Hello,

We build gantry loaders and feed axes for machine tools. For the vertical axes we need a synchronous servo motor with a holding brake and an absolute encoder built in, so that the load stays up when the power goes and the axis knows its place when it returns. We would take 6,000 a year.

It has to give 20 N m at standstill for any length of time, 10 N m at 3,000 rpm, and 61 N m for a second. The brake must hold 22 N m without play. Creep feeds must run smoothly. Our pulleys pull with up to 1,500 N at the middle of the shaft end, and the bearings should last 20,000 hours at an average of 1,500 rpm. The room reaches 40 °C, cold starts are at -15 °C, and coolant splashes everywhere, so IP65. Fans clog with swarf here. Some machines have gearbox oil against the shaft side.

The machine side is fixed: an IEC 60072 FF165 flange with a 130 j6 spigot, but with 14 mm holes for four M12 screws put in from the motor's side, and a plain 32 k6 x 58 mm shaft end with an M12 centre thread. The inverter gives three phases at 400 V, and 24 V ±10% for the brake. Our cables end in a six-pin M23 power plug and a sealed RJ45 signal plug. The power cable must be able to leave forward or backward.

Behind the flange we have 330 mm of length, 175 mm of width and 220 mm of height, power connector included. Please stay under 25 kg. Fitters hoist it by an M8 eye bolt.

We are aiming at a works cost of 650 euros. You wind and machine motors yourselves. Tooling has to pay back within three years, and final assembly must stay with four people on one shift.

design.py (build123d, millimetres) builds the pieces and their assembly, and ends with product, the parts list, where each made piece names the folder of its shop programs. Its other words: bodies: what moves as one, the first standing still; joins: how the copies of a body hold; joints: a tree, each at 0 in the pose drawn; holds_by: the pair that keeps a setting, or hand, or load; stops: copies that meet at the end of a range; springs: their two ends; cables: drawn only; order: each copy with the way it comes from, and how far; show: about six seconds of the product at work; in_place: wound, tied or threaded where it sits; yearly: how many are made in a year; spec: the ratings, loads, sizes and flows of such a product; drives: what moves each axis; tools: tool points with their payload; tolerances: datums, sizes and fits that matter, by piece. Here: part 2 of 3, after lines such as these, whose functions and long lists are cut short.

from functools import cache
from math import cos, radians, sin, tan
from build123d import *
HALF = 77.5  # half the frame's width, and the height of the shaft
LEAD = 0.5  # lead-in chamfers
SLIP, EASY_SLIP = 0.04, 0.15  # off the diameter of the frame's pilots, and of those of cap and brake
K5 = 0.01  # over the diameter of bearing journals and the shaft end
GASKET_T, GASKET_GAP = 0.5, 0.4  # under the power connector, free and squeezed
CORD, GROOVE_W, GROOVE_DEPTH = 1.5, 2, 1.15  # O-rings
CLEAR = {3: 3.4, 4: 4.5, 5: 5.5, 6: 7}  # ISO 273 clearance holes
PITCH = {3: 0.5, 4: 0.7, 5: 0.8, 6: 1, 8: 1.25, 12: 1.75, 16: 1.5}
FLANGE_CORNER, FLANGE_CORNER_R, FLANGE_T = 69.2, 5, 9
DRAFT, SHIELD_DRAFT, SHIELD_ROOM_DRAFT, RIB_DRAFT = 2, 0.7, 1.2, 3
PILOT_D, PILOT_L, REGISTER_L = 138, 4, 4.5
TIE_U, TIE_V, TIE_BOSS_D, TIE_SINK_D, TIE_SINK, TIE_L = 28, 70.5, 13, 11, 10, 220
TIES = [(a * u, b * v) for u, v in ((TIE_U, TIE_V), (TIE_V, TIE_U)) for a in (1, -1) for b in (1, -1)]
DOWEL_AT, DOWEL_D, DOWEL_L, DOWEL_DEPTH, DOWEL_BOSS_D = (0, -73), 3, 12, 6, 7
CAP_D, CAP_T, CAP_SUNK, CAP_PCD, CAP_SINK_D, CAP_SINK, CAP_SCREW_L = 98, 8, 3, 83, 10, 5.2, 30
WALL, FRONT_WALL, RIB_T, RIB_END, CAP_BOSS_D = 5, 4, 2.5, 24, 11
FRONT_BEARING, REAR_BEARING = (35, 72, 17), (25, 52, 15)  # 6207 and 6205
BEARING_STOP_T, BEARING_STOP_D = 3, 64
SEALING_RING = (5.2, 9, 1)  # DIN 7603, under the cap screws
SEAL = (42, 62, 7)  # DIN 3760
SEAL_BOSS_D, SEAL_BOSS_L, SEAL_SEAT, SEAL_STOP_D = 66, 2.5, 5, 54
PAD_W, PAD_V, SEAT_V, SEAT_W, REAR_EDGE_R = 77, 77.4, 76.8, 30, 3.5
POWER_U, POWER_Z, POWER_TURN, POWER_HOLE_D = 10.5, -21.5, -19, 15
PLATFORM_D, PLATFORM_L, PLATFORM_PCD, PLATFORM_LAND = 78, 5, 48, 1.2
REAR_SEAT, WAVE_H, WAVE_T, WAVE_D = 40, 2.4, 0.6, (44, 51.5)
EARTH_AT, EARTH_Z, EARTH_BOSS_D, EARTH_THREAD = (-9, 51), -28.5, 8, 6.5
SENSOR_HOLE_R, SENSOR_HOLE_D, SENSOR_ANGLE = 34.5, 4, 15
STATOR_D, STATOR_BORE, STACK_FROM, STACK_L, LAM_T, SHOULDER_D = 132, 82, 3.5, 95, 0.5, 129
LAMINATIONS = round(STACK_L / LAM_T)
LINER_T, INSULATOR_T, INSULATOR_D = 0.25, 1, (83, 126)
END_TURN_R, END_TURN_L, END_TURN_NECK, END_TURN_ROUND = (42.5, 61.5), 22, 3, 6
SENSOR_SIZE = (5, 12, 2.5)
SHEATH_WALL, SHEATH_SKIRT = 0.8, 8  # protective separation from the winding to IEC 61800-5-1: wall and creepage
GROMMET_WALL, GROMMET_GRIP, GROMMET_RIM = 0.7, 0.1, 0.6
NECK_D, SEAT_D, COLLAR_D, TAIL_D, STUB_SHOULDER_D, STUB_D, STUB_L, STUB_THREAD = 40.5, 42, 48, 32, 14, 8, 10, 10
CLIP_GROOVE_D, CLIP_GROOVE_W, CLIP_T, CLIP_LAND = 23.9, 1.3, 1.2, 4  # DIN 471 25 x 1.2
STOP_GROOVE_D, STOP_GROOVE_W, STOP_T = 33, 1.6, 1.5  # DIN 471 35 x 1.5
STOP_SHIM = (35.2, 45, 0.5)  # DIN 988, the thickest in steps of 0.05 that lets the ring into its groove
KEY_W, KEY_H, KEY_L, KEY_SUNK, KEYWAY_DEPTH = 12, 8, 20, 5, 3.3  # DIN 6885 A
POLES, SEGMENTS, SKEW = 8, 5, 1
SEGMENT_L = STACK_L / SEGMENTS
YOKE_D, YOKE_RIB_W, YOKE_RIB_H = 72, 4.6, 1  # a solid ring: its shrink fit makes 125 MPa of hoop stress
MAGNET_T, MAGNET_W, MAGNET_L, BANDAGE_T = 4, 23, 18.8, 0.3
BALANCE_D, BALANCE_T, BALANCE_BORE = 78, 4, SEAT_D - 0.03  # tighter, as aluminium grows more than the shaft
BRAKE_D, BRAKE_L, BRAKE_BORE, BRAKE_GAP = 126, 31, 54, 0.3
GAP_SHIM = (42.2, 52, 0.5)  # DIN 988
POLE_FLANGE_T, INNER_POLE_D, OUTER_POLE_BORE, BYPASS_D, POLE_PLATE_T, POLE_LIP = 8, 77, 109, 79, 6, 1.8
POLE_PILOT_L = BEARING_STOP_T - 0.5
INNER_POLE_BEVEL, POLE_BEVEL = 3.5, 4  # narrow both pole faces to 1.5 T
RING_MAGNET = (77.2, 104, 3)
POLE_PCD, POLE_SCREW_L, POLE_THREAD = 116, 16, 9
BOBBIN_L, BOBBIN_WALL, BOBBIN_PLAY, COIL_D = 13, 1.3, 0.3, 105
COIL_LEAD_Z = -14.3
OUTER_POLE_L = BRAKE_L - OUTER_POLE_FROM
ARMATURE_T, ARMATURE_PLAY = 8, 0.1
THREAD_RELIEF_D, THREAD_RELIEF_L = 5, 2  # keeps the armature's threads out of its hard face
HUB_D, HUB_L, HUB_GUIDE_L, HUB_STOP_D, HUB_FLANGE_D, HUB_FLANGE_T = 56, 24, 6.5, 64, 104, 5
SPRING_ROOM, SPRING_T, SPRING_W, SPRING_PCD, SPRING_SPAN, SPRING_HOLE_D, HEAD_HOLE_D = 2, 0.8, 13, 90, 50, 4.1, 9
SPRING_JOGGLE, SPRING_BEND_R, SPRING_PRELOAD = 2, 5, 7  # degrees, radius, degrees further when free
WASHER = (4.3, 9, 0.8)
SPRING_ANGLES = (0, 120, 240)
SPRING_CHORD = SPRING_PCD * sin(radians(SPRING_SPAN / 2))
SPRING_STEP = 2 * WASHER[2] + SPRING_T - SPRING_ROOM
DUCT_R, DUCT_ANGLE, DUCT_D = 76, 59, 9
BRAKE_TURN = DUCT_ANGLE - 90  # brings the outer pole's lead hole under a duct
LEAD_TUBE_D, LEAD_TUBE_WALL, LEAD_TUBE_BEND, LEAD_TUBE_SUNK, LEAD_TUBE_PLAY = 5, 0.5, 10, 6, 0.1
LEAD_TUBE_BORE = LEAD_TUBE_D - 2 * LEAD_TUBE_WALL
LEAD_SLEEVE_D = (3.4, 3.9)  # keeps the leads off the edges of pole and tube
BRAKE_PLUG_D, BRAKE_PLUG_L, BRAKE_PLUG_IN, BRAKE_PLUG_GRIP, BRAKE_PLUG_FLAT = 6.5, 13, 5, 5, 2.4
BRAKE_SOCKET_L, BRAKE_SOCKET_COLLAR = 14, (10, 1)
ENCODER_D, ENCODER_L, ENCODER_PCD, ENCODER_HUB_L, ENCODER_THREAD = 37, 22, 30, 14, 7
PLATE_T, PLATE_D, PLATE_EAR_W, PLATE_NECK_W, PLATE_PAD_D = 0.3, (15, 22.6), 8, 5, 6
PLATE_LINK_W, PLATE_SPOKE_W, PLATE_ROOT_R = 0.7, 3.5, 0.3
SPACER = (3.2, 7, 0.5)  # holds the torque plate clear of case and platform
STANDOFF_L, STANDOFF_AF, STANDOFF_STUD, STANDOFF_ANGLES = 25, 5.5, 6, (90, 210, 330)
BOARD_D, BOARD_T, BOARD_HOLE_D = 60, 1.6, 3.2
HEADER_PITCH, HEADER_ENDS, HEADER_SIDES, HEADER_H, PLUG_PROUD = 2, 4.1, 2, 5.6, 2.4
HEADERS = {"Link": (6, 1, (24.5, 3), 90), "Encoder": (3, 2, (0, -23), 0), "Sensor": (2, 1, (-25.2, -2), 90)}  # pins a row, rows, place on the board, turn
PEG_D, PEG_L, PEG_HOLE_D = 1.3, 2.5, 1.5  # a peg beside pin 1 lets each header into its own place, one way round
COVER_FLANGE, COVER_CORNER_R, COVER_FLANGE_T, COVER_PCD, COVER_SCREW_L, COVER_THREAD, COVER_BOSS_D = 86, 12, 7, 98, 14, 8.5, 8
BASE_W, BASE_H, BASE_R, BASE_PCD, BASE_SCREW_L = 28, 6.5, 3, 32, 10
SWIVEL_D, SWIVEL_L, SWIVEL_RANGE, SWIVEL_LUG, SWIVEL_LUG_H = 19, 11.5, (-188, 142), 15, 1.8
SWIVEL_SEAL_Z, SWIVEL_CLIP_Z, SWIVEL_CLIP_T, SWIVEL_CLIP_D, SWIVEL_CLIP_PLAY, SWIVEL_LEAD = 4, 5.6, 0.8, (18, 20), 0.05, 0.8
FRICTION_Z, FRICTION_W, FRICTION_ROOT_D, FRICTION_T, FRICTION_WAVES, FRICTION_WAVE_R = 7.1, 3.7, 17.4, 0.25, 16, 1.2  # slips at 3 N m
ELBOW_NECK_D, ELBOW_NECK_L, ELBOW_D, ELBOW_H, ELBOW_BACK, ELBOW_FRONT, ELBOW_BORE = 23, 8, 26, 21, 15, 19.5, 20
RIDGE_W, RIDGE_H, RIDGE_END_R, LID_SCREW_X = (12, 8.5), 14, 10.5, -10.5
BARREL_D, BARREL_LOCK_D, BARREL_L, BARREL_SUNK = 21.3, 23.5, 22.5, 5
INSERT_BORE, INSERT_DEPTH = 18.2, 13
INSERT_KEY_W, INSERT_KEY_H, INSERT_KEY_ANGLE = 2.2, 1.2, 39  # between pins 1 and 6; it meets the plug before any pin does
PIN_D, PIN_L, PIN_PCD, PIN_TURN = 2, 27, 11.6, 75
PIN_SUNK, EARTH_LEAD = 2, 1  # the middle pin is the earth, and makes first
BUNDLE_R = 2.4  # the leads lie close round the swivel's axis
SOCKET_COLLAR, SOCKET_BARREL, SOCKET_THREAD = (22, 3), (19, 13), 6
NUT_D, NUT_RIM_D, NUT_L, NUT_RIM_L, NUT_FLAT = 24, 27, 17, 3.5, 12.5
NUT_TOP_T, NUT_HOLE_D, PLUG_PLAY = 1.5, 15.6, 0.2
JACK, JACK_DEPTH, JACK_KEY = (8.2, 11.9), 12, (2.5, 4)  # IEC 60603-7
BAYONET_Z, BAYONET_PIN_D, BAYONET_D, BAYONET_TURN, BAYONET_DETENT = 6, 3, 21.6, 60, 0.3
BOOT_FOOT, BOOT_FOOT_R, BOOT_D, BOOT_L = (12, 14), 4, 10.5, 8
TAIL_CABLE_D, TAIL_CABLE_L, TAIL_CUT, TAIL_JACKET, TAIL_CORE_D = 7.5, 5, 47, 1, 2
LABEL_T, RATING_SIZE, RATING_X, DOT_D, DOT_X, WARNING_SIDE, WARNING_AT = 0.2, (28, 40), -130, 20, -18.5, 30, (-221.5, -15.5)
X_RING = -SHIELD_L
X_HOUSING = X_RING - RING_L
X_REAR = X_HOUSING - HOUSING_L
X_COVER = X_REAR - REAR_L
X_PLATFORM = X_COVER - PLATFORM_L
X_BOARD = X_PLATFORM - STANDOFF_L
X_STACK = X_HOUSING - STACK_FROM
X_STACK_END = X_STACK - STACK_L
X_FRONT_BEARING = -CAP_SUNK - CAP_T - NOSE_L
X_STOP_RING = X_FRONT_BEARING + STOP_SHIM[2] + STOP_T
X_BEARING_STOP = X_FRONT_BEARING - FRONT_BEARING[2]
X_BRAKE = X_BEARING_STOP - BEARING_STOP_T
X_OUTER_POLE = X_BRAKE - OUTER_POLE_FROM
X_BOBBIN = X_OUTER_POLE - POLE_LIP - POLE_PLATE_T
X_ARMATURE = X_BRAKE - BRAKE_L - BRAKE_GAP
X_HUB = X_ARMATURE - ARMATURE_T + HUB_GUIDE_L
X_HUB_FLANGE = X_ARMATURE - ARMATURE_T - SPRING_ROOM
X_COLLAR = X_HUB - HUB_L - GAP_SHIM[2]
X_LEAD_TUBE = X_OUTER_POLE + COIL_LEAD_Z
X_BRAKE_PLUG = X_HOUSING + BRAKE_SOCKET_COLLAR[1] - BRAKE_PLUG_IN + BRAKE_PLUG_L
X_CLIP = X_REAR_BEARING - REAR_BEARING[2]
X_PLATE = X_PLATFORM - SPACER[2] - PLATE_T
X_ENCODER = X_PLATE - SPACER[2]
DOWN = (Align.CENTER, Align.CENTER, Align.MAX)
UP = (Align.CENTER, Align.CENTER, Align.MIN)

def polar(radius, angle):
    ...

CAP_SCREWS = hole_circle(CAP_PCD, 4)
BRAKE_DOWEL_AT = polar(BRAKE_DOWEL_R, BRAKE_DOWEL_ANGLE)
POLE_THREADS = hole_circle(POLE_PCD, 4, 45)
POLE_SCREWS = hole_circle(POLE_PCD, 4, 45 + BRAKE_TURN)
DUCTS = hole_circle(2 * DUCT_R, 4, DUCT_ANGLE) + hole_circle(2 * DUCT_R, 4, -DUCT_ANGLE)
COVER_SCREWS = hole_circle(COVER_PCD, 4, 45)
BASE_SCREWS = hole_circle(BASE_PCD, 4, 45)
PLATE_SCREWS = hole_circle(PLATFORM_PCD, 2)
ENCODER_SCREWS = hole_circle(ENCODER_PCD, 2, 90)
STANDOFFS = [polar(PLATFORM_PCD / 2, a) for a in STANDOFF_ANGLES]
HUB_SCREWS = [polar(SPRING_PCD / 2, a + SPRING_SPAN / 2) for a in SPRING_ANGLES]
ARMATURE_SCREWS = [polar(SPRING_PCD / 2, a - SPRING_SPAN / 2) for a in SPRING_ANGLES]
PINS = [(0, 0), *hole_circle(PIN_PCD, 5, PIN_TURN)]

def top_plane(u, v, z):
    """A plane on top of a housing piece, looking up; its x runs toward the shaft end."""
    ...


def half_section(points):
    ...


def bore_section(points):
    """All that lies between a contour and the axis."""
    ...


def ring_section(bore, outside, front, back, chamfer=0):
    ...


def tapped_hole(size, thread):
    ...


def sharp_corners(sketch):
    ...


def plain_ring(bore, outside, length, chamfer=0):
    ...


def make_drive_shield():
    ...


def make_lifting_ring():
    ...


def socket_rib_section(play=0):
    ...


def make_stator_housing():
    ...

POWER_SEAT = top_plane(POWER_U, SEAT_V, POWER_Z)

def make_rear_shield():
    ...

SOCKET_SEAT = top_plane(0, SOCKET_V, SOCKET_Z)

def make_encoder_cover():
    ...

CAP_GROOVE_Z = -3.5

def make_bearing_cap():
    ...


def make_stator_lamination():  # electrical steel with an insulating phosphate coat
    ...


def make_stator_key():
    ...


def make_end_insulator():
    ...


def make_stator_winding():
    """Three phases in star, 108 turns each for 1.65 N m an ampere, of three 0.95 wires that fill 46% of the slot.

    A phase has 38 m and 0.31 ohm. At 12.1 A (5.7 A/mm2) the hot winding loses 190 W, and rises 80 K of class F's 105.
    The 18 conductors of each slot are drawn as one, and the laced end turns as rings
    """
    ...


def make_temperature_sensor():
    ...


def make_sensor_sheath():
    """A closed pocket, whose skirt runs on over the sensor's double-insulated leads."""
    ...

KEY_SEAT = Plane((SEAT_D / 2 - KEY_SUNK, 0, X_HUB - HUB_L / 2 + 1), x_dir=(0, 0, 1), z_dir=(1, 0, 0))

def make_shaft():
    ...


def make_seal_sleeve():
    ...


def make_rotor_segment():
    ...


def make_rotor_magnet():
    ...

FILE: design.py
def make_rotor_bandage():
    return plain_ring(YOKE_D + 2 * MAGNET_T, YOKE_D + 2 * (MAGNET_T + BANDAGE_T), STACK_L)


def make_balance_ring():
    return plain_ring(BALANCE_BORE, BALANCE_D, BALANCE_T, LEAD)


# ======== Holding brake

INNER_POLE_FRONT = [(BRAKE_BORE / 2, POLE_PILOT_L), ((BEARING_STOP_D - EASY_SLIP) / 2, POLE_PILOT_L, LEAD),
                    ((BEARING_STOP_D - EASY_SLIP) / 2, 0), (BRAKE_D / 2, 0, LEAD)]
INNER_POLE_BACK = [(BRAKE_BORE / 2, -BRAKE_L, INNER_POLE_BEVEL), (INNER_POLE_D / 2, -BRAKE_L, LEAD), (INNER_POLE_D / 2, -POLE_FLANGE_T),
                   (BRAKE_D / 2, -POLE_FLANGE_T, LEAD)]
MAGNET_SEAT = [((RING_MAGNET[1] + 0.2) / 2, 0, 0.3), ((RING_MAGNET[1] + 0.2) / 2, -POLE_LIP), (BYPASS_D / 2, -POLE_LIP)]
COIL_ROOM = [(OUTER_POLE_BORE / 2, -OUTER_POLE_L, POLE_BEVEL), (OUTER_POLE_BORE / 2, -POLE_LIP - POLE_PLATE_T), (BYPASS_D / 2, -POLE_LIP - POLE_PLATE_T)]
COIL_LEAD_SEAT = top_plane(0, BRAKE_D / 2, COIL_LEAD_Z)
HUB_FLANGE_Z = -HUB_GUIDE_L - SPRING_ROOM
HUB_FRONT = [(SEAT_D / 2, 0, LEAD), ((HUB_D - ARMATURE_PLAY) / 2, 0, LEAD), ((HUB_D - ARMATURE_PLAY) / 2, -HUB_GUIDE_L), (HUB_STOP_D / 2, -HUB_GUIDE_L),
             (HUB_STOP_D / 2, HUB_FLANGE_Z), (HUB_FLANGE_D / 2, HUB_FLANGE_Z, LEAD)]
HUB_BACK = [(SEAT_D / 2, -HUB_L, LEAD), (HUB_D / 2, -HUB_L, LEAD), (HUB_D / 2, HUB_FLANGE_Z - HUB_FLANGE_T), (HUB_FLANGE_D / 2, HUB_FLANGE_Z - HUB_FLANGE_T, LEAD)]


def make_brake_inner_pole():
    with BuildPart() as pole:
        revolve(half_section(INNER_POLE_FRONT + INNER_POLE_BACK[::-1]), Axis.Z)
        with Locations(BRAKE_DOWEL_AT):
            Hole(DOWEL_D / 2)
        with Locations(*CAP_SCREWS):
            Hole(5 / 2)
        with Locations(*POLE_SCREWS):
            Hole(CLEAR[4] / 2)
    return pole.part


def make_brake_outer_pole():
    thread = tapped_hole(4, POLE_THREAD)
    with BuildPart() as pole:
        revolve(half_section([*MAGNET_SEAT[::-1], (BRAKE_D / 2, 0, LEAD), (BRAKE_D / 2, -OUTER_POLE_L, LEAD), *COIL_ROOM]), Axis.Z)
        with Locations(*POLE_THREADS):
            add(thread, mode=Mode.SUBTRACT)
        with Locations(COIL_LEAD_SEAT):
            CounterBoreHole(LEAD_TUBE_BORE / 2, (LEAD_TUBE_D + LEAD_TUBE_PLAY) / 2, LEAD_TUBE_SUNK, (BRAKE_D - COIL_D) / 2)
    return pole.part


def make_brake_magnet():
    return plain_ring(*RING_MAGNET, LEAD)


BOBBIN_CORE_D = INNER_POLE_D + BOBBIN_PLAY + 2 * BOBBIN_WALL + 0.2


def make_coil_bobbin():
    bore_r, core_r, rim_r = (INNER_POLE_D + BOBBIN_PLAY) / 2, BOBBIN_CORE_D / 2, (OUTER_POLE_BORE - BOBBIN_PLAY) / 2
    rim = BOBBIN_WALL - 0.15  # cheeks and bore are drafted
    with BuildPart() as bobbin:
        revolve(half_section([(bore_r + 0.15, 0), (rim_r, 0), (rim_r, -rim), (core_r, -BOBBIN_WALL - 0.2), (core_r, BOBBIN_WALL + 0.2 - BOBBIN_L),
                              (rim_r, rim - BOBBIN_L), (rim_r, -BOBBIN_L), (bore_r, -BOBBIN_L)]), Axis.Z)
        fillet(bobbin.edges().filter_by(GeomType.CIRCLE).filter_by(lambda e: abs(e.radius - core_r) < 0.01), LEAD)
    return bobbin.part


def make_brake_coil():
    with BuildPart() as coil:
        revolve(ring_section(BOBBIN_CORE_D, COIL_D, -BOBBIN_WALL - 0.2, BOBBIN_WALL + 0.2 - BOBBIN_L, LEAD), Axis.Z)
    return coil.part


def make_coil_potting():
    """Poured through the lead hole, it leads the coil's heat into the outer pole."""
    with BuildPart() as potting:
        revolve(ring_section(COIL_D, OUTER_POLE_BORE, -BOBBIN_WALL - 0.2, BOBBIN_WALL + 0.2 - BOBBIN_L), Axis.Z)
    return potting.part


LEAD_TUBE_PATH = [(0, BRAKE_D / 2 - LEAD_TUBE_SUNK, 0), (0, DUCT_R, 0), (0, DUCT_R, X_BRAKE_PLUG - BRAKE_PLUG_GRIP - X_LEAD_TUBE)]


def lead_way(bore, outside, start_r):
    with BuildPart() as tube:
        with BuildLine():
            FilletPolyline((0, start_r, 0), *LEAD_TUBE_PATH[1:], radius=LEAD_TUBE_BEND)
        with BuildSketch(top_plane(0, start_r, 0)):
            Circle(outside / 2)
            Circle(bore / 2, mode=Mode.SUBTRACT)
        sweep()
    return tube.part


def make_lead_tube():
    return lead_way(LEAD_TUBE_BORE, LEAD_TUBE_D, LEAD_TUBE_PATH[0][1])


def make_lead_sleeve():
    return lead_way(*LEAD_SLEEVE_D, OUTER_POLE_BORE / 2)


def make_brake_armature():
    with BuildPart() as armature:
        revolve(ring_section(HUB_D, BRAKE_D, 0, -ARMATURE_T, LEAD), Axis.Z)
        with Locations(*ARMATURE_SCREWS):
            CounterBoreHole(4 / 2, THREAD_RELIEF_D / 2, THREAD_RELIEF_L)
        with Locations(*HUB_SCREWS):
            Hole(HEAD_HOLE_D / 2)
    return armature.part


def make_brake_hub():
    with BuildPart() as hub:
        revolve(half_section(HUB_FRONT + HUB_BACK[::-1]), Axis.Z)
        with Locations(*HUB_SCREWS):
            Hole(4 / 2)
        with Locations(*ARMATURE_SCREWS):
            Hole(HEAD_HOLE_D / 2)
        Box(SEAT_D / 2 + KEYWAY_DEPTH, KEY_W, HUB_L, align=(Align.MIN, Align.CENTER, Align.MAX), mode=Mode.SUBTRACT)
    return hub.part


SPRING_RAMP = SPRING_STEP / tan(radians(SPRING_JOGGLE))


def make_brake_spring():
    """A tangential leaf along X: its low end is screwed to the armature, its high end to the hub."""
    reach = (SPRING_CHORD + SPRING_W) / 2
    under = [(-reach, 0), (-SPRING_RAMP / 2, 0), (SPRING_RAMP / 2, SPRING_STEP), (reach, SPRING_STEP)]
    with BuildPart() as spring:
        with BuildSketch(Plane.XZ):
            Polygon(*under, *[(x, z + SPRING_T) for x, z in under[::-1]], align=None)
        extrude(amount=SPRING_W, both=True)
        with BuildSketch():
            SlotCenterToCenter(SPRING_CHORD, SPRING_W)
            with GridLocations(SPRING_CHORD, 0, 2, 1):
                Circle(SPRING_HOLE_D / 2, mode=Mode.SUBTRACT)
        extrude(amount=SPRING_ROOM, mode=Mode.INTERSECT)
    return spring.part


def make_hub_key():
    with BuildPart() as key:
        with BuildSketch():
            SlotOverall(KEY_L, KEY_W)
        extrude(amount=KEY_H)
        chamfer(key.edges().filter_by(Plane.XY), 0.4)
    return key.part


# ======== Encoder and board

def make_torque_plate():
    """A square of thin links: two sides are held by the ears, two by the encoder, and a spoked ring joins the corners.

    It is stiff round the axis (460 N m a radian), and soft along and across it (90 N/mm), so that the encoder's case follows the shaft.
    """
    half = ENCODER_PCD / 2
    with BuildPart() as plate:
        with BuildSketch() as outline:
            Rectangle(4 * half, PLATE_SPOKE_W, rotation=45)
            Rectangle(4 * half, PLATE_SPOKE_W, rotation=-45)
            with PolarLocations(half, 4):
                Rectangle(PLATE_LINK_W, 2 * half)
            Rectangle(2 * half + PLATE_LINK_W, 2 * half + PLATE_LINK_W, mode=Mode.INTERSECT)
            Circle(PLATE_D[1] / 2)
            with Locations(*ENCODER_SCREWS):
                Circle(PLATE_PAD_D / 2)
            with Locations(*PLATE_SCREWS):
                Circle(PLATE_EAR_W / 2)
            with PolarLocations(half, 2):
                Rectangle(PLATFORM_PCD / 2 - half, PLATE_NECK_W, align=(Align.MIN, Align.CENTER))
            fillet(sharp_corners(outline), PLATE_ROOT_R)
        extrude(amount=PLATE_T)
        Hole(PLATE_D[0] / 2)
        with Locations(*PLATE_SCREWS, *ENCODER_SCREWS):
            Hole(BOARD_HOLE_D / 2)
    return plate.part


def make_encoder_case():
    with BuildPart() as case:
        revolve(ring_section(STUB_SHOULDER_D + 0.1, ENCODER_D, 0, -ENCODER_L, 1), Axis.Z)
        with Locations(*ENCODER_SCREWS):
            Hole(3 / 2, ENCODER_THREAD)
    return case.part


def make_encoder_hub():
    with BuildPart() as hub:
        revolve(half_section([(STUB_D / 2, 0, LEAD), (STUB_SHOULDER_D / 2, 0), (STUB_SHOULDER_D / 2, -ENCODER_HUB_L), (CLEAR[4] / 2, -ENCODER_HUB_L),
                              (CLEAR[4] / 2, -STUB_L - LEAD), (STUB_D / 2, -STUB_L - LEAD)]), Axis.Z)
    return hub.part


def header_size(name):
    pins, rows, *_ = HEADERS[name]
    return HEADER_PITCH * pins + HEADER_ENDS, HEADER_PITCH * rows + HEADER_SIDES


def header_pins(name):
    """From the header's middle; the pins count across the rows first."""
    pins, rows, *_ = HEADERS[name]
    return [(HEADER_PITCH * (k - (pins - 1) / 2), HEADER_PITCH * (row - (rows - 1) / 2)) for k in range(pins) for row in range(rows)]


def header_peg(name):
    x, y = header_pins(name)[0]
    return x - HEADER_PITCH, y


ON_BOARD = {name: Pos(*spot) * Rot(Z=turn) for name, (*_, spot, turn) in HEADERS.items()}


def make_interface_board():
    with BuildPart() as board:
        Cylinder(BOARD_D / 2, BOARD_T, align=UP)
        with Locations(*STANDOFFS):
            Hole(BOARD_HOLE_D / 2)
        with Locations(*[ON_BOARD[name] * Pos(*header_peg(name)) for name in HEADERS]):
            Hole(PEG_HOLE_D / 2)
    return board.part


def make_standoff():
    with BuildPart() as standoff:
        with BuildSketch():
            RegularPolygon(STANDOFF_AF / 2, 6, major_radius=False)
        extrude(amount=STANDOFF_L)
        Cylinder(3 / 2, STANDOFF_STUD, align=DOWN)
        with Locations((0, 0, STANDOFF_L)):
            Hole(3 / 2, STANDOFF_STUD + 1)
    return standoff.part


def plug_outline(name, play=0):
    """A crimp housing, with the rib that keys it."""
    pins, rows, *_ = HEADERS[name]
    with BuildSketch() as outline:
        Rectangle(HEADER_PITCH * pins + 0.6 + play, HEADER_PITCH * rows + 0.6 + play)
        Rectangle(HEADER_PITCH + play, header_size(name)[1] / 2 + play, align=(Align.CENTER, Align.MIN))
    return outline.sketch


def make_header(name):
    """The shroud and its peg; the contacts aren't drawn"""
    with BuildPart() as header:
        Box(*header_size(name), HEADER_H, align=UP)
        extrude(Pos(Z=1) * plug_outline(name, 0.1), HEADER_H, mode=Mode.SUBTRACT)
        with Locations(header_peg(name)):
            Cylinder(PEG_D / 2, PEG_L, align=DOWN)
        chamfer(header.edges().sort_by(Axis.Z)[0], 0.3)
    return header.part


def make_board_plug(name):
    with BuildPart() as plug:
        extrude(Pos(Z=1) * plug_outline(name, 0.1), HEADER_H - 1)
        with Locations((0, 0, HEADER_H)):
            Box(*header_size(name), PLUG_PROUD, align=UP)
    return plug.part


# ======== Connectors

def brake_plug_outline():
    """Round, with the flat that keys it."""
    with BuildSketch() as outline:
        Circle(BRAKE_PLUG_D / 2)
        split(bisect_by=Plane.YZ.offset(BRAKE_PLUG_FLAT), keep=Keep.BOTTOM)
    return outline.sketch


def make_brake_socket():
    (collar_d, mouth), shank_r = BRAKE_SOCKET_COLLAR, (DUCT_D - 0.2) / 2
    with BuildPart() as socket:
        revolve(bore_section([(collar_d / 2, mouth), (collar_d / 2, 0), (shank_r, 0), (shank_r, -BRAKE_SOCKET_L, LEAD)]), Axis.Z)
        extrude(socket_rib_section(), BRAKE_SOCKET_L - 2 * LEAD, dir=(0, 0, -1))
        extrude(Pos(Z=mouth) * brake_plug_outline(), BRAKE_PLUG_IN + 1, dir=(0, 0, -1), mode=Mode.SUBTRACT)
        revolve(bore_section([(BRAKE_PLUG_D / 2 + LEAD, mouth), (BRAKE_PLUG_D / 2 - 1, mouth - 1 - LEAD)]), Axis.Z, mode=Mode.SUBTRACT)
    return socket.part


def make_brake_plug():
    with BuildPart() as plug:
        extrude(brake_plug_outline(), BRAKE_PLUG_L, dir=(0, 0, -1))
        chamfer(plug.edges().group_by(Axis.Z)[0], LEAD)
        Cylinder(BRAKE_PLUG_D / 2, BRAKE_PLUG_GRIP + 1.5, align=DOWN)
        Hole((LEAD_TUBE_D + LEAD_TUBE_PLAY) / 2, BRAKE_PLUG_GRIP)
    return plug.part


def base_outline():
    with BuildSketch() as outline:
        RectangleRounded(BASE_W, BASE_W, BASE_R)
        Circle(POWER_HOLE_D / 2, mode=Mode.SUBTRACT)
        with Locations(*BASE_SCREWS):
            Circle(BOARD_HOLE_D / 2, mode=Mode.SUBTRACT)
    return outline.sketch


def make_connector_gasket():
    with BuildPart() as gasket:
        extrude(base_outline(), GASKET_T)
    return gasket.part


def swivel_track(start, angle, play=0):
    """A sector at the foot of the swivel: the stop lug, or the track in which it runs."""
    with BuildPart() as track:
        revolve(Rot(Z=start) * ring_section(SWIVEL_D - 1, SWIVEL_D + 2 + 2 * play, SWIVEL_LUG_H + play, 0), Axis.Z, angle)
    return track.part


def make_connector_base():
    lug = swivel_track(POWER_TURN - SWIVEL_LUG / 2, SWIVEL_LUG)
    with BuildPart() as base:
        extrude(base_outline(), BASE_H, dir=(0, 0, -1))
        with Locations(*BASE_SCREWS):
            Cylinder(2.9, 1.7, align=DOWN, mode=Mode.SUBTRACT)
        revolve(ring_section(POWER_HOLE_D, SWIVEL_D - 0.1, SWIVEL_L, -1, LEAD), Axis.Z)
        for foot, width in ((SWIVEL_SEAL_Z - GROOVE_W / 2, GROOVE_W), (SWIVEL_CLIP_Z - SWIVEL_CLIP_PLAY, SWIVEL_CLIP_T + 2 * SWIVEL_CLIP_PLAY)):
            revolve(ring_section(SWIVEL_D - 2 * GROOVE_DEPTH, SWIVEL_D, foot + width, foot), Axis.Z, mode=Mode.SUBTRACT)
        revolve(ring_section(FRICTION_ROOT_D, SWIVEL_D, FRICTION_Z + FRICTION_W, FRICTION_Z), Axis.Z, mode=Mode.SUBTRACT)
        add(lug)
    return base.part


def make_swivel_clip():  # it shuts into the base's groove as the elbow goes on, then springs out and grips the elbow's
    with BuildPart() as clip:
        revolve(ring_section(*SWIVEL_CLIP_D, SWIVEL_CLIP_T, 0), Axis.Z, 320)
    return clip.part


def make_friction_ring():
    """A split strip with pressed waves; they are drawn 0.1 into the elbow's bore"""
    root_r = FRICTION_ROOT_D / 2
    with BuildPart() as ring:
        with BuildSketch():
            for inset, mode in ((0, Mode.ADD), (FRICTION_T, Mode.SUBTRACT)):
                Circle(root_r + FRICTION_T - inset, mode=mode)
                with PolarLocations(SWIVEL_D / 2 + 0.1 - FRICTION_WAVE_R, FRICTION_WAVES, 180 / FRICTION_WAVES):
                    Circle(FRICTION_WAVE_R - inset, mode=mode)
            Rectangle(SWIVEL_D, 0.5, align=(Align.MIN, Align.CENTER), mode=Mode.SUBTRACT)
        extrude(amount=FRICTION_W)
    return ring.part


MOUTH = Plane((ELBOW_FRONT, 0, ELBOW_H), x_dir=(0, 1, 0), z_dir=(1, 0, 0))


def elbow_ridge():
    """The flat back of the lid, which rises to its screw and ends round."""
    length = ELBOW_FRONT + ELBOW_BACK
    with BuildPart() as ridge:
        for reach, height, width in zip((3, length + LEAD), (ELBOW_D / 2 - 0.3, RIDGE_H), RIDGE_W):
            with BuildSketch(MOUTH.offset(-reach)) as section:
                Polygon((width / 2, height), (-width / 2, height), (-width / 2 - 4, 0), (width / 2 + 4, 0), align=None)
                fillet(section.vertices().group_by(Axis.Y)[-1], 1)
        loft()
        with BuildSketch(), Locations((ELBOW_FRONT, 0)):
            SlotOverall(2 * length + LEAD, 2 * RIDGE_END_R)
        extrude(amount=2 * ELBOW_H, mode=Mode.INTERSECT)
    return ridge.part


def make_connector_elbow():
    """The angled shell; its mouth looks along X."""
    length, ridge = ELBOW_FRONT + ELBOW_BACK, elbow_ridge()
    track = swivel_track(-SWIVEL_RANGE[1] - SWIVEL_LUG / 2, SWIVEL_RANGE[1] - SWIVEL_RANGE[0] + SWIVEL_LUG, 0.2)
    with BuildPart() as elbow:
        with BuildSketch(MOUTH):
            Circle(ELBOW_D / 2)
        extrude(amount=-length)
        fillet(elbow.edges().filter_by(GeomType.CIRCLE).sort_by(Axis.X)[0], 11.5)
        chamfer(elbow.edges().filter_by(GeomType.CIRCLE).sort_by(Axis.X)[-1], 0.8)
        add(ridge)
        revolve(bore_section([(ELBOW_NECK_D / 2, 0, LEAD), (ELBOW_NECK_D / 2, ELBOW_NECK_L), (ELBOW_D / 2 - 0.5, ELBOW_H)]), Axis.Z)
        # Way for the leads, and the swivel
        Cylinder(SWIVEL_D / 2, ELBOW_H, align=UP, mode=Mode.SUBTRACT)
        revolve(MOUTH.location * bore_section([(ELBOW_BORE / 2, 0), (ELBOW_BORE / 2, -ELBOW_FRONT - ELBOW_BORE / 2, 5)]),
                Axis(MOUTH.origin, MOUTH.z_dir), mode=Mode.SUBTRACT)
        revolve(ring_section(SWIVEL_D - 1, SWIVEL_CLIP_D[1], SWIVEL_CLIP_Z + SWIVEL_CLIP_T, SWIVEL_CLIP_Z), Axis.Z, mode=Mode.SUBTRACT)
        add(track, mode=Mode.SUBTRACT)
        for foot in (0, SWIVEL_LUG_H + 0.2):
            with Locations((0, 0, foot)):
                Cone(SWIVEL_D / 2 + SWIVEL_LEAD, SWIVEL_D / 2, 1, align=UP, mode=Mode.SUBTRACT)
        with Locations((LID_SCREW_X, 0, ELBOW_H + RIDGE_H - LEAD)):
            CounterSinkHole(3 / 2, 3.36, 6, 90)
    return elbow.part


def make_connector_barrel():
    with BuildPart() as barrel:
        revolve(half_section([(INSERT_BORE / 2, -BARREL_SUNK), (ELBOW_BORE / 2, -BARREL_SUNK, 0.3), (ELBOW_BORE / 2, 0), (BARREL_LOCK_D / 2, 0),
                              (BARREL_LOCK_D / 2, 3.5, LEAD), (BARREL_D / 2, 3.5), (BARREL_D / 2, BARREL_L, 0.3), (ELBOW_BORE / 2, BARREL_L),
                              (ELBOW_BORE / 2, 2), (INSERT_BORE / 2, 2)]), Axis.Z)
        # Three quick-lock lands
        for start in (50, 170, 290):
            revolve(Rot(Z=start) * ring_section(BARREL_D - 1, BARREL_LOCK_D, 14, 5.5, 0.4), Axis.Z, 85)
    return barrel.part


def make_connector_insert():
    with BuildPart() as insert:
        revolve(bore_section([(INSERT_BORE / 2, -BARREL_SUNK, 0.3), (INSERT_BORE / 2, 2), (ELBOW_BORE / 2, 2), (ELBOW_BORE / 2, BARREL_L),
                              (INSERT_BORE / 2, BARREL_L), (INSERT_BORE / 2, BARREL_L - INSERT_DEPTH)]), Axis.Z)
        with PolarLocations(INSERT_BORE / 2 - INSERT_KEY_H, 1, INSERT_KEY_ANGLE), Locations((0, 0, BARREL_L)):
            Box(INSERT_KEY_H, INSERT_KEY_W, INSERT_DEPTH, align=(Align.MIN, Align.CENTER, Align.MAX))
        with Locations(*PINS):
            Hole(PIN_D / 2)
    return insert.part


def make_contact_pin():
    with BuildPart() as pin:
        Cylinder(PIN_D / 2, PIN_L, align=UP)
        fillet(pin.edges().sort_by(Axis.Z)[-1], 0.8)
    return pin.part


LUG_T, LUG_REACH, LOCK_T = 0.8, 13, 0.5


def make_earth_lug():
    with BuildPart() as lug:
        with BuildSketch():
            Circle(4)
            Rectangle(LUG_REACH, 3, align=(Align.MIN, Align.CENTER))
            Circle(WASHER[0] / 2, mode=Mode.SUBTRACT)
        extrude(amount=LUG_T)
        with BuildSketch(Plane.YZ.offset(LUG_REACH)), Locations((0, 2)):
            Circle(1.9)
        extrude(amount=-6)
    return lug.part


def make_grommet(hole, length):
    bore_r, shank_r, rim_r = hole / 2 - GROMMET_WALL, (hole + GROMMET_GRIP) / 2, (hole + GROMMET_RIM) / 2
    with BuildPart() as grommet:
        revolve(half_section([(bore_r, -length), (shank_r, -length, 0.3), (shank_r, 0), (rim_r, 0), (rim_r, GROMMET_RIM), (bore_r, GROMMET_RIM, 0.3)]), Axis.Z)
    return grommet.part


def jack_outline(play=0):
    """An RJ45 mouth, with the latch way that keys it."""
    with BuildSketch() as outline:
        Rectangle(JACK[0] - play, JACK[1] - play)
        with Locations((JACK[0] / 2, 0)):
            Rectangle(2 * JACK_KEY[0] - play, JACK_KEY[1] - play)
    return outline.sketch


def make_signal_socket():
    top = SOCKET_COLLAR[1] + SOCKET_BARREL[1]
    with BuildPart() as socket:
        revolve(bore_section([(16 / 2, -SOCKET_THREAD, LEAD), (16 / 2, 0), (SOCKET_COLLAR[0] / 2, 0), (SOCKET_COLLAR[0] / 2, SOCKET_COLLAR[1]),
                              (SOCKET_BARREL[0] / 2, SOCKET_COLLAR[1]), (SOCKET_BARREL[0] / 2, top, LEAD)]), Axis.Z)
        revolve(ring_section(16.5, 16.5 + 2 * GROOVE_W, GROOVE_DEPTH, 0), Axis.Z, mode=Mode.SUBTRACT)
        with Locations((0, 0, SOCKET_COLLAR[1] + BAYONET_Z)):
            Cylinder(BAYONET_PIN_D / 2, BAYONET_D, rotation=(0, 90, 0))
        extrude(Pos(Z=top) * jack_outline(), JACK_DEPTH, dir=(0, 0, -1), mode=Mode.SUBTRACT)
    return socket.part


def bayonet_slot():
    """The way of a lug: up from the ring's mouth, round, and over a detent into its seat on +X"""
    outside, floor, roof = BAYONET_D + 2 * PLUG_PLAY, BAYONET_Z - BAYONET_PIN_D / 2, BAYONET_Z + BAYONET_PIN_D / 2 + 2 * PLUG_PLAY
    half = 11  # degrees that a lug takes to each side
    with BuildPart() as slot:
        for start, angle, low in ((-BAYONET_TURN - half, 2 * half, 0), (half - BAYONET_TURN, BAYONET_TURN - 3 * half, floor),
                                  (-2 * half, half, floor + BAYONET_DETENT), (-half, 2 * half, floor)):
            revolve(Rot(Z=start) * ring_section(SOCKET_BARREL[0], outside, roof, low), Axis.Z, angle)
    return slot.part


def make_signal_plug():
    """The bayonet ring: its rim has three knurled lands between three flats."""
    slot = bayonet_slot()
    with BuildPart() as plug:
        with BuildSketch(Plane.XY.offset(NUT_L)):
            Circle(NUT_RIM_D / 2)
            with PolarLocations(NUT_FLAT, 3, -10):
                Rectangle(WALL, NUT_RIM_D, align=(Align.MIN, Align.CENTER), mode=Mode.SUBTRACT)
        extrude(amount=-NUT_RIM_L)
        chamfer(plug.edges().group_by(Axis.Z)[-1], 0.7)
        with BuildSketch(Plane.XY.offset(NUT_L - 1)):
            for land in (50, 170, 290):
                with PolarLocations(NUT_RIM_D / 2, 9, land - 32, 72):
                    Rectangle(0.8, 0.8, rotation=45)
        extrude(amount=-NUT_RIM_L, mode=Mode.SUBTRACT)
        Cylinder(NUT_D / 2, NUT_L - 1, align=UP)
        Cylinder((SOCKET_BARREL[0] + PLUG_PLAY) / 2, NUT_L - NUT_TOP_T, align=UP, mode=Mode.SUBTRACT)
        Hole(NUT_HOLE_D / 2)
        with PolarLocations(0, 2):
            add(slot, mode=Mode.SUBTRACT)
    return plug.part


def make_plug_boot():
    """The plug's body: its keyed nose, the flange that the ring holds on the socket, and the boot with four flats."""
    seat = SOCKET_BARREL[1] - NUT_L
    with BuildPart() as boot:
        with BuildSketch():
            RectangleRounded(*BOOT_FOOT, BOOT_FOOT_R)
        with BuildSketch(Plane.XY.offset(BOOT_L)):
            RectangleRounded(BOOT_D, BOOT_D, BOOT_D / 2 - LEAD)
        loft(ruled=True)
        revolve(bore_section([((NUT_HOLE_D - PLUG_PLAY) / 2, 0), ((NUT_HOLE_D - PLUG_PLAY) / 2, -NUT_TOP_T),
                              (SOCKET_BARREL[0] / 2, -NUT_TOP_T), (SOCKET_BARREL[0] / 2, seat)]), Axis.Z)
        extrude(Pos(Z=seat) * jack_outline(PLUG_PLAY), JACK_DEPTH - LEAD, dir=(0, 0, -1))
        chamfer(boot.edges().group_by(Axis.Z)[0], LEAD)
        Cylinder(TAIL_CABLE_D / 2, BOOT_L, align=UP, mode=Mode.SUBTRACT)
    return boot.part

def make_cable_stub():
    """Cut on the slant, which bares four cores in the jacket."""
    with BuildPart() as stub:
        Cylinder(TAIL_CABLE_D / 2, BOOT_L + 3 * TAIL_CABLE_L, align=UP)
        with BuildSketch(Plane.XY.offset(BOOT_L)):
            Circle(TAIL_CABLE_D / 2 - TAIL_JACKET)
            with PolarLocations(0.75 * TAIL_CORE_D, 4):
                Circle(TAIL_CORE_D / 2, mode=Mode.SUBTRACT)
        extrude(amount=3 * TAIL_CABLE_L, mode=Mode.SUBTRACT)
        split(bisect_by=Plane.XY.offset(BOOT_L + TAIL_CABLE_L).rotated((0, TAIL_CUT, 0)), keep=Keep.BOTTOM)
    return stub.part


# ======== Self-adhesive labels, blank but for the warning

def make_rating_label():
    with BuildPart() as label:
        with BuildSketch():
            RectangleRounded(*RATING_SIZE, 1.5)
        extrude(amount=LABEL_T)
    return label.part


def make_warning_label():
    """Hot surface, ISO 7010 W017: its black print is drawn as gaps, which show the dark paint."""
    wave = [(0.8 * sin(radians(45 * k)), 2.5 - k) for k in range(9)]
    with BuildPart() as label:
        with BuildSketch() as outline:
            RegularPolygon(WARNING_SIDE / 2 / cos(radians(30)), 3, rotation=-90)
            fillet(outline.vertices(), 1.5)
            with Locations((0, 5)):
                Rectangle(14, 1.6, mode=Mode.SUBTRACT)
            with Locations((-4, 0), (0, 0), (4, 0)):
                Polygon(*[(x - 0.6, y) for x, y in wave], *[(x + 0.6, y) for x, y in wave[::-1]], align=None, mode=Mode.SUBTRACT)
        extrude(amount=LABEL_T)
    return label.part


def make_shaft_label():
    with BuildPart() as label:
        Cylinder(DOT_D / 2, LABEL_T, align=UP)
    return label.part


# ======== Standard parts

CAP_HEADS = {4: (7, 3), 6: (10, 5)}  # ISO 4762: head, key
LOW_HEADS = {5: (8.5, 3.5, 3)}  # DIN 7984: head, height, key
BUTTON_HEADS = {3: (5.7, 1.65, 2), 4: (7.6, 2.2, 2.5)}  # ISO 7380: head, height, key


def socket_screw(size, length, head, key):
    top = head[-1][1]
    with BuildPart() as screw:
        revolve(bore_section([(size / 2, -length, size / 10), *head]), Axis.Z)
        with BuildSketch(Plane.XY.offset(top)):
            RegularPolygon(key / 2, 6, major_radius=False)
        extrude(amount=-0.55 * key, mode=Mode.SUBTRACT)
    return screw.part


def make_low_head_screw(size, length):
    head, height, key = LOW_HEADS[size]
    return socket_screw(size, length, [(size / 2, 0), (head / 2, 0), (head / 2, height, size / 12)], key)


def make_cap_screw(size, length):
    head, key = CAP_HEADS[size]
    return socket_screw(size, length, [(size / 2, 0), (head / 2, 0), (head / 2, size, size / 12)], key)


def make_button_screw(size, length):
    head, height, key = BUTTON_HEADS[size]
    return socket_screw(size, length, [(size / 2, 0), (head / 2, 0), (head / 2, 0.2 * height), (0.4 * head, 0.65 * height), (0.24 * head, height)], key)


def make_countersunk_screw(size, length):
    return socket_screw(size, length, [(size / 2, -0.62 * size), (1.12 * size, 0)], BUTTON_HEADS[size][2])


def make_washer(bore, outside, thickness):
    with BuildPart() as washer:
        revolve(ring_section(bore, outside, thickness, 0), Axis.Z)
    return washer.part


def make_dowel():
    with BuildPart() as dowel:
        Cylinder(DOWEL_D / 2, DOWEL_L, align=UP)
        chamfer(dowel.edges().filter_by(GeomType.CIRCLE), 0.3)
    return dowel.part


def make_bearing_ring(sizes, outer):
    """The inner ring, or the outer ring with its balls and shields"""
    bore, outside, width = sizes
    land, shoulder = (bore + 0.32 * (outside - bore)) / 2, (outside - 0.32 * (outside - bore)) / 2
    inner_ring = [(bore / 2, 0, LEAD), (land, 0), (land, width), (bore / 2, width, LEAD)]
    outer_ring = [(land + 0.05, 0.3), (shoulder, 0.3), (shoulder, 0), (outside / 2, 0, LEAD), (outside / 2, width, LEAD),
                  (shoulder, width), (shoulder, width - 0.3), (land + 0.05, width - 0.3)]
    ball_r = 0.15 * (outside - bore)
    with BuildPart() as ring:
        revolve(half_section(outer_ring if outer else inner_ring), Axis.Z)
        # The balls run in the inner ring's groove
        with Locations((0, 0, width / 2)):
            Torus((bore + outside) / 4, ball_r if outer else ball_r + 0.02, mode=Mode.ADD if outer else Mode.SUBTRACT)
    return ring.part


def make_shaft_seal():
    """Its open side looks outward, to the gearbox oil."""
    lip, rim, width = SEAL[0] / 2 - 0.2, SEAL[1] / 2 + 0.1, SEAL[2]
    with BuildPart() as seal:
        revolve(half_section([(rim - 2, 0), (rim, 0, 0.3), (rim, -width, LEAD), (lip + 1.5, -width), (lip, -3.5), (lip, -3), (lip + 0.8, -2.2),
                              (lip + 2.5, -2.2), (lip + 3, 1.5 - width), (rim - 2, 1.5 - width)]), Axis.Z)
    return seal.part


def make_o_ring(bore):
    with BuildPart() as ring:
        Torus((bore + CORD) / 2, CORD / 2)
    return ring.part


def make_wave_spring():
    """Four waves, 3.6 high when free; drawn 0.2 higher than their room"""
    rise, steps = (WAVE_H + 0.2 - WAVE_T) / 2, range(0, 360, 10)
    rims = [Edge.make_spline([Vector(*polar(d / 2, a), rise * cos(radians(4 * a)) - WAVE_T / 2) for a in steps], periodic=True) for d in WAVE_D]
    with BuildPart() as spring:
        add(Solid.extrude(Face.make_surface_from_curves(*rims), (0, 0, WAVE_T)))
    return spring.part


def make_circlip(groove_d, thickness):
    with BuildPart() as clip:
        with BuildSketch():
            with Locations((-0.5, 0)):
                Circle(groove_d / 2 + 2.5)
            with Locations((groove_d / 2 + 1.5, 0)):
                RectangleRounded(5.5, 11, 1.5)
                with GridLocations(0, 6, 1, 2):
                    Circle(1, mode=Mode.SUBTRACT)
                Rectangle(8, 1.5, mode=Mode.SUBTRACT)
            Circle(groove_d / 2, mode=Mode.SUBTRACT)
        extrude(amount=-thickness)
    return clip.part


# ======== Places in the product

def at(x, spot=(0, 0), turn=0):
    """On the motor's axis at station x, or at a spot (across, up) beside it, with Z toward the shaft end."""
    return Plane.YZ.location * Pos(spot[0], HALF + spot[1], x) * Rot(Z=turn)


def behind(x, spot=(0, 0)):
    """The same, with Z toward the encoder."""
    return at(x, spot) * Rot(Y=180)


ON_SEAT = at(X_REAR) * POWER_SEAT.location
ON_BASE = ON_SEAT * Pos(Z=GASKET_GAP + BASE_H)
ON_ELBOW = ON_BASE * Rot(Z=POWER_TURN)
ON_MOUTH = ON_ELBOW * MOUTH.location
ON_SOCKET = at(X_COVER) * SOCKET_SEAT.location
ON_PLUG = ON_SOCKET * Pos(Z=SOCKET_COLLAR[1])
ON_HEADER = {name: behind(X_BOARD - BOARD_T) * place for name, place in ON_BOARD.items()}
ON_PAD = Pos(X_REAR - 1, 0, HALF + PAD_V) * Rot(Y=-0.6) * Pos(WARNING_AT[0] - X_REAR + 1, WARNING_AT[1])
X_END_TURNS = X_STACK_END - INSULATOR_T - END_TURN_L
ON_SENSOR = at(X_END_TURNS - SHEATH_WALL, polar(sum(END_TURN_R) / 2, SENSOR_ANGLE), SENSOR_ANGLE)
ON_LEAD_TUBE = at(X_LEAD_TUBE, turn=BRAKE_TURN)
ON_LUG = at(X_REAR + EARTH_Z, EARTH_AT, 20)
X_SPRING = X_ARMATURE - ARMATURE_T - WASHER[2] - SPRING_T
SPRING_R = SPRING_PCD / 2 * cos(radians(SPRING_SPAN / 2))
ON_MAGNETS = [at(X_STACK - (k + 0.5) * SEGMENT_L, turn=k * SKEW + p * 360 / POLES) for k in range(SEGMENTS) for p in range(POLES)]
ON_PINS = [ON_MOUTH * Pos(*spot, BARREL_L - PIN_SUNK - PIN_L + (0 if k else EARTH_LEAD)) for k, spot in enumerate(PINS)]

if __name__ == "__main__":
    lamination, insulator, segment, magnet = make_stator_lamination(), make_end_insulator(), make_rotor_segment(), make_rotor_magnet()
    balance_ring, brake_spring, dowel = make_balance_ring(), make_brake_spring(), make_dowel()
    tie_bolt, cap_screw = make_cap_screw(6, TIE_L), make_low_head_screw(5, CAP_SCREW_L)
    pole_screw, cover_screw = make_cap_screw(4, POLE_SCREW_L), make_cap_screw(4, COVER_SCREW_L)
    m4_screw, m3_screw, base_screw = make_button_screw(4, 6), make_button_screw(3, 6), make_button_screw(3, BASE_SCREW_L)
    washer, spacer, sealing_ring = make_washer(*WASHER), make_washer(*SPACER), make_washer(*SEALING_RING)
    standoff, pin = make_standoff(), make_contact_pin()
    assembly = Compound(children=[
        at(X_HOUSING) * make_stator_housing(),  # Stator housing-1
        at(0) * make_drive_shield(),  # Drive shield-1
        at(X_RING) * make_lifting_ring(),  # Lifting ring-1
        at(X_REAR) * make_rear_shield(),  # Rear shield-1
        at(X_COVER) * make_encoder_cover(),  # Encoder cover-1
        *[at(x - DOWEL_DEPTH, DOWEL_AT) * dowel for x in (X_RING, X_HOUSING, X_REAR)],  # Dowel
        at(X_BRAKE - DOWEL_DEPTH, BRAKE_DOWEL_AT) * dowel,  # Dowel-4
        *[at(-TIE_SINK, spot) * tie_bolt for spot in TIES],  # Tie bolt
        at(-CAP_SUNK) * make_bearing_cap(),  # Bearing cap-1
        at(-CAP_SUNK + CAP_GROOVE_Z - GROOVE_W / 2) * make_o_ring(95.5),  # Cap O-ring-1
        *[at(-CAP_SUNK - CAP_SINK, spot) * sealing_ring for spot in CAP_SCREWS],  # Sealing washer
        *[at(-CAP_SUNK - CAP_SINK + SEALING_RING[2], spot) * cap_screw for spot in CAP_SCREWS],  # Cap screw
        at(-CAP_SUNK - SEAL_SEAT + SEAL[2]) * make_shaft_seal(),  # Shaft seal-1
        at(X_BEARING_STOP) * make_bearing_ring(FRONT_BEARING, True),  # Front bearing outer-1
        at(X_BEARING_STOP) * make_bearing_ring(FRONT_BEARING, False),  # Front bearing inner-1
        at(X_CLIP) * make_bearing_ring(REAR_BEARING, True),  # Rear bearing outer-1
        at(X_CLIP) * make_bearing_ring(REAR_BEARING, False),  # Rear bearing inner-1
        at(X_CLIP - WAVE_H / 2) * make_wave_spring(),  # Wave spring-1
        at(X_CLIP) * make_circlip(CLIP_GROOVE_D, CLIP_T),  # Circlip-1
        at(X_FRONT_BEARING) * make_washer(*STOP_SHIM),  # Stop shim-1
        at(X_STOP_RING) * make_circlip(STOP_GROOVE_D, STOP_T),  # Stop ring-1
        *[at(X_STACK_END + k * LAM_T) * lamination for k in range(LAMINATIONS)],  # Stator lamination
        *[at(x) * insulator for x in (X_STACK, X_STACK_END - INSULATOR_T)],  # End insulator
        at(X_STACK - STACK_L / 2) * make_stator_key(),  # Stator key-1
        at(X_STACK) * make_stator_winding(),  # Stator winding-1
        ON_SENSOR * make_temperature_sensor(),  # Temperature sensor-1
        ON_SENSOR * make_sensor_sheath(),  # Sensor sheath-1
        behind(X_PLATFORM, polar(SENSOR_HOLE_R, SENSOR_ANGLE)) * make_grommet(SENSOR_HOLE_D, PLATFORM_L),  # Lead grommet-1
        at(0) * make_shaft(),  # Shaft-1
        at(0) * make_seal_sleeve(),  # Seal sleeve-1
        *[at(X_STACK - k * SEGMENT_L, turn=k * SKEW) * segment for k in range(SEGMENTS)],  # Rotor segment
        *[place * magnet for place in ON_MAGNETS],  # Rotor magnet
        at(X_STACK) * make_rotor_bandage(),  # Rotor bandage-1
        *[at(x) * balance_ring for x in (X_STACK + BALANCE_T, X_STACK_END)],  # Balance ring
        at(X_BRAKE) * make_brake_inner_pole(),  # Brake inner pole-1
        at(X_BRAKE - POLE_FLANGE_T) * make_brake_magnet(),  # Brake magnet-1
        at(X_OUTER_POLE, turn=BRAKE_TURN) * make_brake_outer_pole(),  # Brake outer pole-1
        *[at(X_BRAKE, spot) * pole_screw for spot in POLE_SCREWS],  # Pole screw
        at(X_BOBBIN) * make_coil_bobbin(),  # Coil bobbin-1
        at(X_BOBBIN) * make_brake_coil(),  # Brake coil-1
        at(X_BOBBIN) * make_coil_potting(),  # Coil potting-1
        ON_LEAD_TUBE * make_lead_tube(),  # Lead tube-1
        ON_LEAD_TUBE * make_lead_sleeve(),  # Lead sleeve-1
        at(X_HOUSING, DUCTS[0]) * make_brake_socket(),  # Brake socket-1
        at(X_BRAKE_PLUG, DUCTS[0]) * make_brake_plug(),  # Brake plug-1
        at(X_ARMATURE) * make_brake_armature(),  # Brake armature-1
        at(X_HUB) * make_brake_hub(),  # Brake hub-1
        at(X_COLLAR) * make_washer(*GAP_SHIM),  # Gap shim-1
        at(0) * KEY_SEAT.location * make_hub_key(),  # Hub key-1
        *[at(X_SPRING, polar(SPRING_R, a), a + 90) * brake_spring for a in SPRING_ANGLES],  # Brake spring
        *[at(X_HUB_FLANGE, spot) * washer for spot in HUB_SCREWS],  # Hub washer
        *[at(X_HUB_FLANGE + WASHER[2] + SPRING_T, spot) * m4_screw for spot in HUB_SCREWS],  # Hub screw
        *[behind(X_ARMATURE - ARMATURE_T, spot) * washer for spot in ARMATURE_SCREWS],  # Armature washer
        *[behind(X_SPRING, spot) * m4_screw for spot in ARMATURE_SCREWS],  # Armature screw
        at(X_PLATE) * make_torque_plate(),  # Torque plate-1
        *[at(X_ENCODER, spot) * spacer for spot in ENCODER_SCREWS],  # Plate washer
        *[behind(X_PLATFORM, spot) * spacer for spot in PLATE_SCREWS],  # Plate washer
        at(X_ENCODER) * make_encoder_case(),  # Encoder case-1
        at(X_ENCODER) * make_encoder_hub(),  # Encoder hub-1
        behind(X_ENCODER - ENCODER_HUB_L) * make_cap_screw(4, 12),  # Stub screw-1
        *[at(X_PLATE + PLATE_T, spot) * m3_screw for spot in ENCODER_SCREWS],  # Plate screw
        *[behind(X_PLATE, spot) * m3_screw for spot in PLATE_SCREWS],  # Plate screw
        *[behind(X_PLATFORM, spot) * standoff for spot in STANDOFFS],  # Standoff
        behind(X_BOARD) * make_interface_board(),  # Interface board-1
        *[behind(X_BOARD - BOARD_T, spot) * m3_screw for spot in STANDOFFS],  # Board screw
        ON_HEADER["Link"] * make_header("Link"),  # Link header-1
        ON_HEADER["Link"] * make_board_plug("Link"),  # Link plug-1
        ON_HEADER["Encoder"] * make_header("Encoder"),  # Encoder header-1
        ON_HEADER["Encoder"] * make_board_plug("Encoder"),  # Encoder plug-1
        ON_HEADER["Sensor"] * make_header("Sensor"),  # Sensor header-1
        ON_HEADER["Sensor"] * make_board_plug("Sensor"),  # Sensor plug-1
        at(X_COVER - PLATFORM_LAND - GROOVE_W / 2) * make_o_ring(75.5),  # Cover O-ring-1
        *[behind(X_COVER - COVER_FLANGE_T, spot) * cover_screw for spot in COVER_SCREWS],  # Cover screw
        ON_SOCKET * make_signal_socket(),  # Signal socket-1
        ON_SOCKET * Pos(Z=GROOVE_DEPTH / 2) * make_o_ring(17),  # Socket O-ring-1
        ON_PLUG * make_signal_plug(),  # Signal plug-1
        ON_PLUG * Pos(Z=NUT_L) * make_plug_boot(),  # Plug boot-1
        ON_PLUG * Pos(Z=NUT_L) * Rot(Z=-15) * make_cable_stub(),  # Cable stub-1
        ON_SEAT * Pos(Z=(GASKET_GAP - GASKET_T) / 2) * make_connector_gasket(),  # Connector gasket-1
        ON_BASE * make_connector_base(),  # Connector base-1
        *[ON_BASE * Pos(*spot, -1.7) * base_screw for spot in BASE_SCREWS],  # Base screw
        ON_BASE * Pos(Z=SWIVEL_SEAL_Z) * make_o_ring(16.5),  # Swivel O-ring-1
        ON_BASE * Pos(Z=SWIVEL_CLIP_Z) * make_swivel_clip(),  # Swivel clip-1
        ON_BASE * Pos(Z=FRICTION_Z) * make_friction_ring(),  # Friction ring-1
        ON_ELBOW * make_connector_elbow(),  # Connector elbow-1
        ON_ELBOW * Pos(LID_SCREW_X, 0, ELBOW_H + RIDGE_H - LEAD) * make_countersunk_screw(3, 5),  # Lid screw-1
        ON_MOUTH * make_connector_barrel(),  # Connector barrel-1
        ON_MOUTH * make_connector_insert(),  # Connector insert-1
        *[place * pin for place in ON_PINS],  # Contact pin
        ON_LUG * make_earth_lug(),  # Earth lug-1
        ON_LUG * Pos(Z=LUG_T) * make_washer(*WASHER[:2], LOCK_T),  # Earth washer-1
        ON_LUG * Pos(Z=LUG_T + LOCK_T) * m4_screw,  # Earth screw-1
        Pos(RATING_X, 0, 2 * HALF) * make_rating_label(),  # Rating label-1
        ON_PAD * make_warning_label(),  # Warning label-1
        Pos(-FLANGE_T, 0, 2 * HALF) * Rot(Y=-SHIELD_DRAFT) * Pos(DOT_X + FLANGE_T, 0) * make_shaft_label(),  # Shaft label-1
    ])


# ======== The product

def copies(name, count, first=1):
    return [f"{name}-{k}" for k in range(first, first + count)]


def point(place, *offset):
    return list((place * Pos(*offset)).position)


def way(place, *direction):
    return list((place * Pos(*direction)).position - place.position)


def beside(x, radius, angle):
    return point(at(x, polar(radius, angle)))


def put(names, side, travel, **more):
    return {"put": [names] if isinstance(names, str) else names, "from": side, "travel": travel, **more}


def thread(size, start, end, spot=(0, 0), male=False):
    return {"male": male, "d": size, "pitch": PITCH[size], "from": [*spot, start], "to": [*spot, end]}


def fit(diameter, z, size, angle=0):
    """The band of a round face: an ISO 286 class, or its limits about the size as drawn."""
    return {"at": [*polar(diameter / 2, angle), z], "size": size}


def shaft_fit(nominal, z, limits):
    return fit(nominal + K5, z, [limit - K5 for limit in limits])


def pilot_fit(z):
    return fit(PILOT_D - SLIP, z, "h7", 45)


def register_fit(z):
    return fit(PILOT_D, z, "H7", 45)


def made(name, material, finish, **more):
    return {name: {"folder": name.lower().replace(" ", "_"), "material": material, "finish": finish, **more}}


def bought(name, finish, material, grams, **more):
    return {"bought": name, "finish": finish, "material": material, "grams": grams, **more}


def power_lead(pin, diameter, colour, drop, onward):
    """From a contact pin down through the swivel, at the angle drop in the bundle, then on through the frame."""
    spot = polar(BUNDLE_R, drop)
    return {"d": diameter, "finish": f"{colour} plastic", "through": [
        ["connector", point(ON_PINS[pin]), way(ON_MOUTH, 0, 0, -1)],
        ["connector", point(ON_BASE, *spot, 6), BELOW], ["frame", point(ON_SEAT, *spot, -9), BELOW], *[["frame", *p] for p in onward]]}


def brake_lead(pin, colour, drop, side):
    """Over the rear end turns, and forward through a corner duct to the brake's socket."""
    duct = polar(DUCT_R + side, DUCT_ANGLE)
    return power_lead(pin, 1.5, colour, drop, [
        [beside(X_REAR - 25 - side, 65, 68)], [point(at(X_REAR - 5, duct)), FRONT], [point(at(X_HOUSING - BRAKE_SOCKET_L, duct)), FRONT]])


def coil_lead(colour, side):
    """From the brake's plug through the lead tube to the coil."""
    across, inward = side * LEAD_TUBE_BORE / 5, way(ON_LEAD_TUBE, 0, -1, 0)
    return {"d": 1.5, "finish": f"{colour} plastic", "through": [["frame", point(ON_LEAD_TUBE, across, radius, z), heading] for radius, z, heading in (
        (DUCT_R, LEAD_TUBE_PATH[-1][2], FRONT), (DUCT_R, -LEAD_TUBE_BEND, FRONT), (DUCT_R - LEAD_TUBE_BEND, 0, inward), (COIL_D / 2, 0, inward))]}


def phase_lead(pin, colour, drop, radius, angle):
    """Its bow behind the end turns is the slack for the swivel."""
    return power_lead(pin, 2.4, colour, drop, [[beside(X_END_TURNS - 2, radius, 97)], [beside(X_END_TURNS, sum(END_TURN_R) / 2, angle)]])


def board_cable(header, diameter, colour, onward, pin=0):
    return {"d": diameter, "finish": f"{colour} plastic",
            "through": [["frame", point(ON_HEADER[header], pin, 0, HEADER_H + PLUG_PROUD), BACK], *[["frame", *p] for p in onward]]}


def sensor_lead(colour, side):
    """Round the board's edge, through the grommet in the encoder platform, to the rear end turns."""
    angle = SENSOR_ANGLE + side
    return board_cable("Sensor", 1.2, colour, [
        [beside(X_BOARD - 15, 26.5, 6 + 2 * side)], [beside(X_BOARD - 4, 31.4, angle), FRONT],
        [beside(X_PLATFORM - 2, SENSOR_HOLE_R, angle), FRONT], [beside(X_COVER + WALL + 1, SENSOR_HOLE_R, angle), FRONT],
        *[[point(ON_SENSOR, -SENSOR_SIZE[0] / 2 - reach, side, -SENSOR_SIZE[2] / 2), way(ON_SENSOR, 1, 0, 0)] for reach in (SHEATH_SKIRT, 0)]],
        side * HEADER_PITCH / 2)


FRONT, BACK, ABOVE, BELOW = [1, 0, 0], [-1, 0, 0], [0, 0, 1], [0, 0, -1]
PAINT = "#45474f paint"  # RAL 7016
FRONT_BEARING_NAME = "deep groove ball bearing 6207-2Z/C3 35x72x17"  # C3: its tight inner ring runs hotter than the outer
ENCODER = "absolute multiturn encoder 37 mm, 20 + 12 bit, 5 V 0.1 A, to 115 C, blind hollow shaft 8"
RECEPTACLE = "M23 angled power receptacle, 6 pins, 630 V 30 A"
SIGNAL_PLUG = "RJ45 IP67 signal plug with cut-off cable"
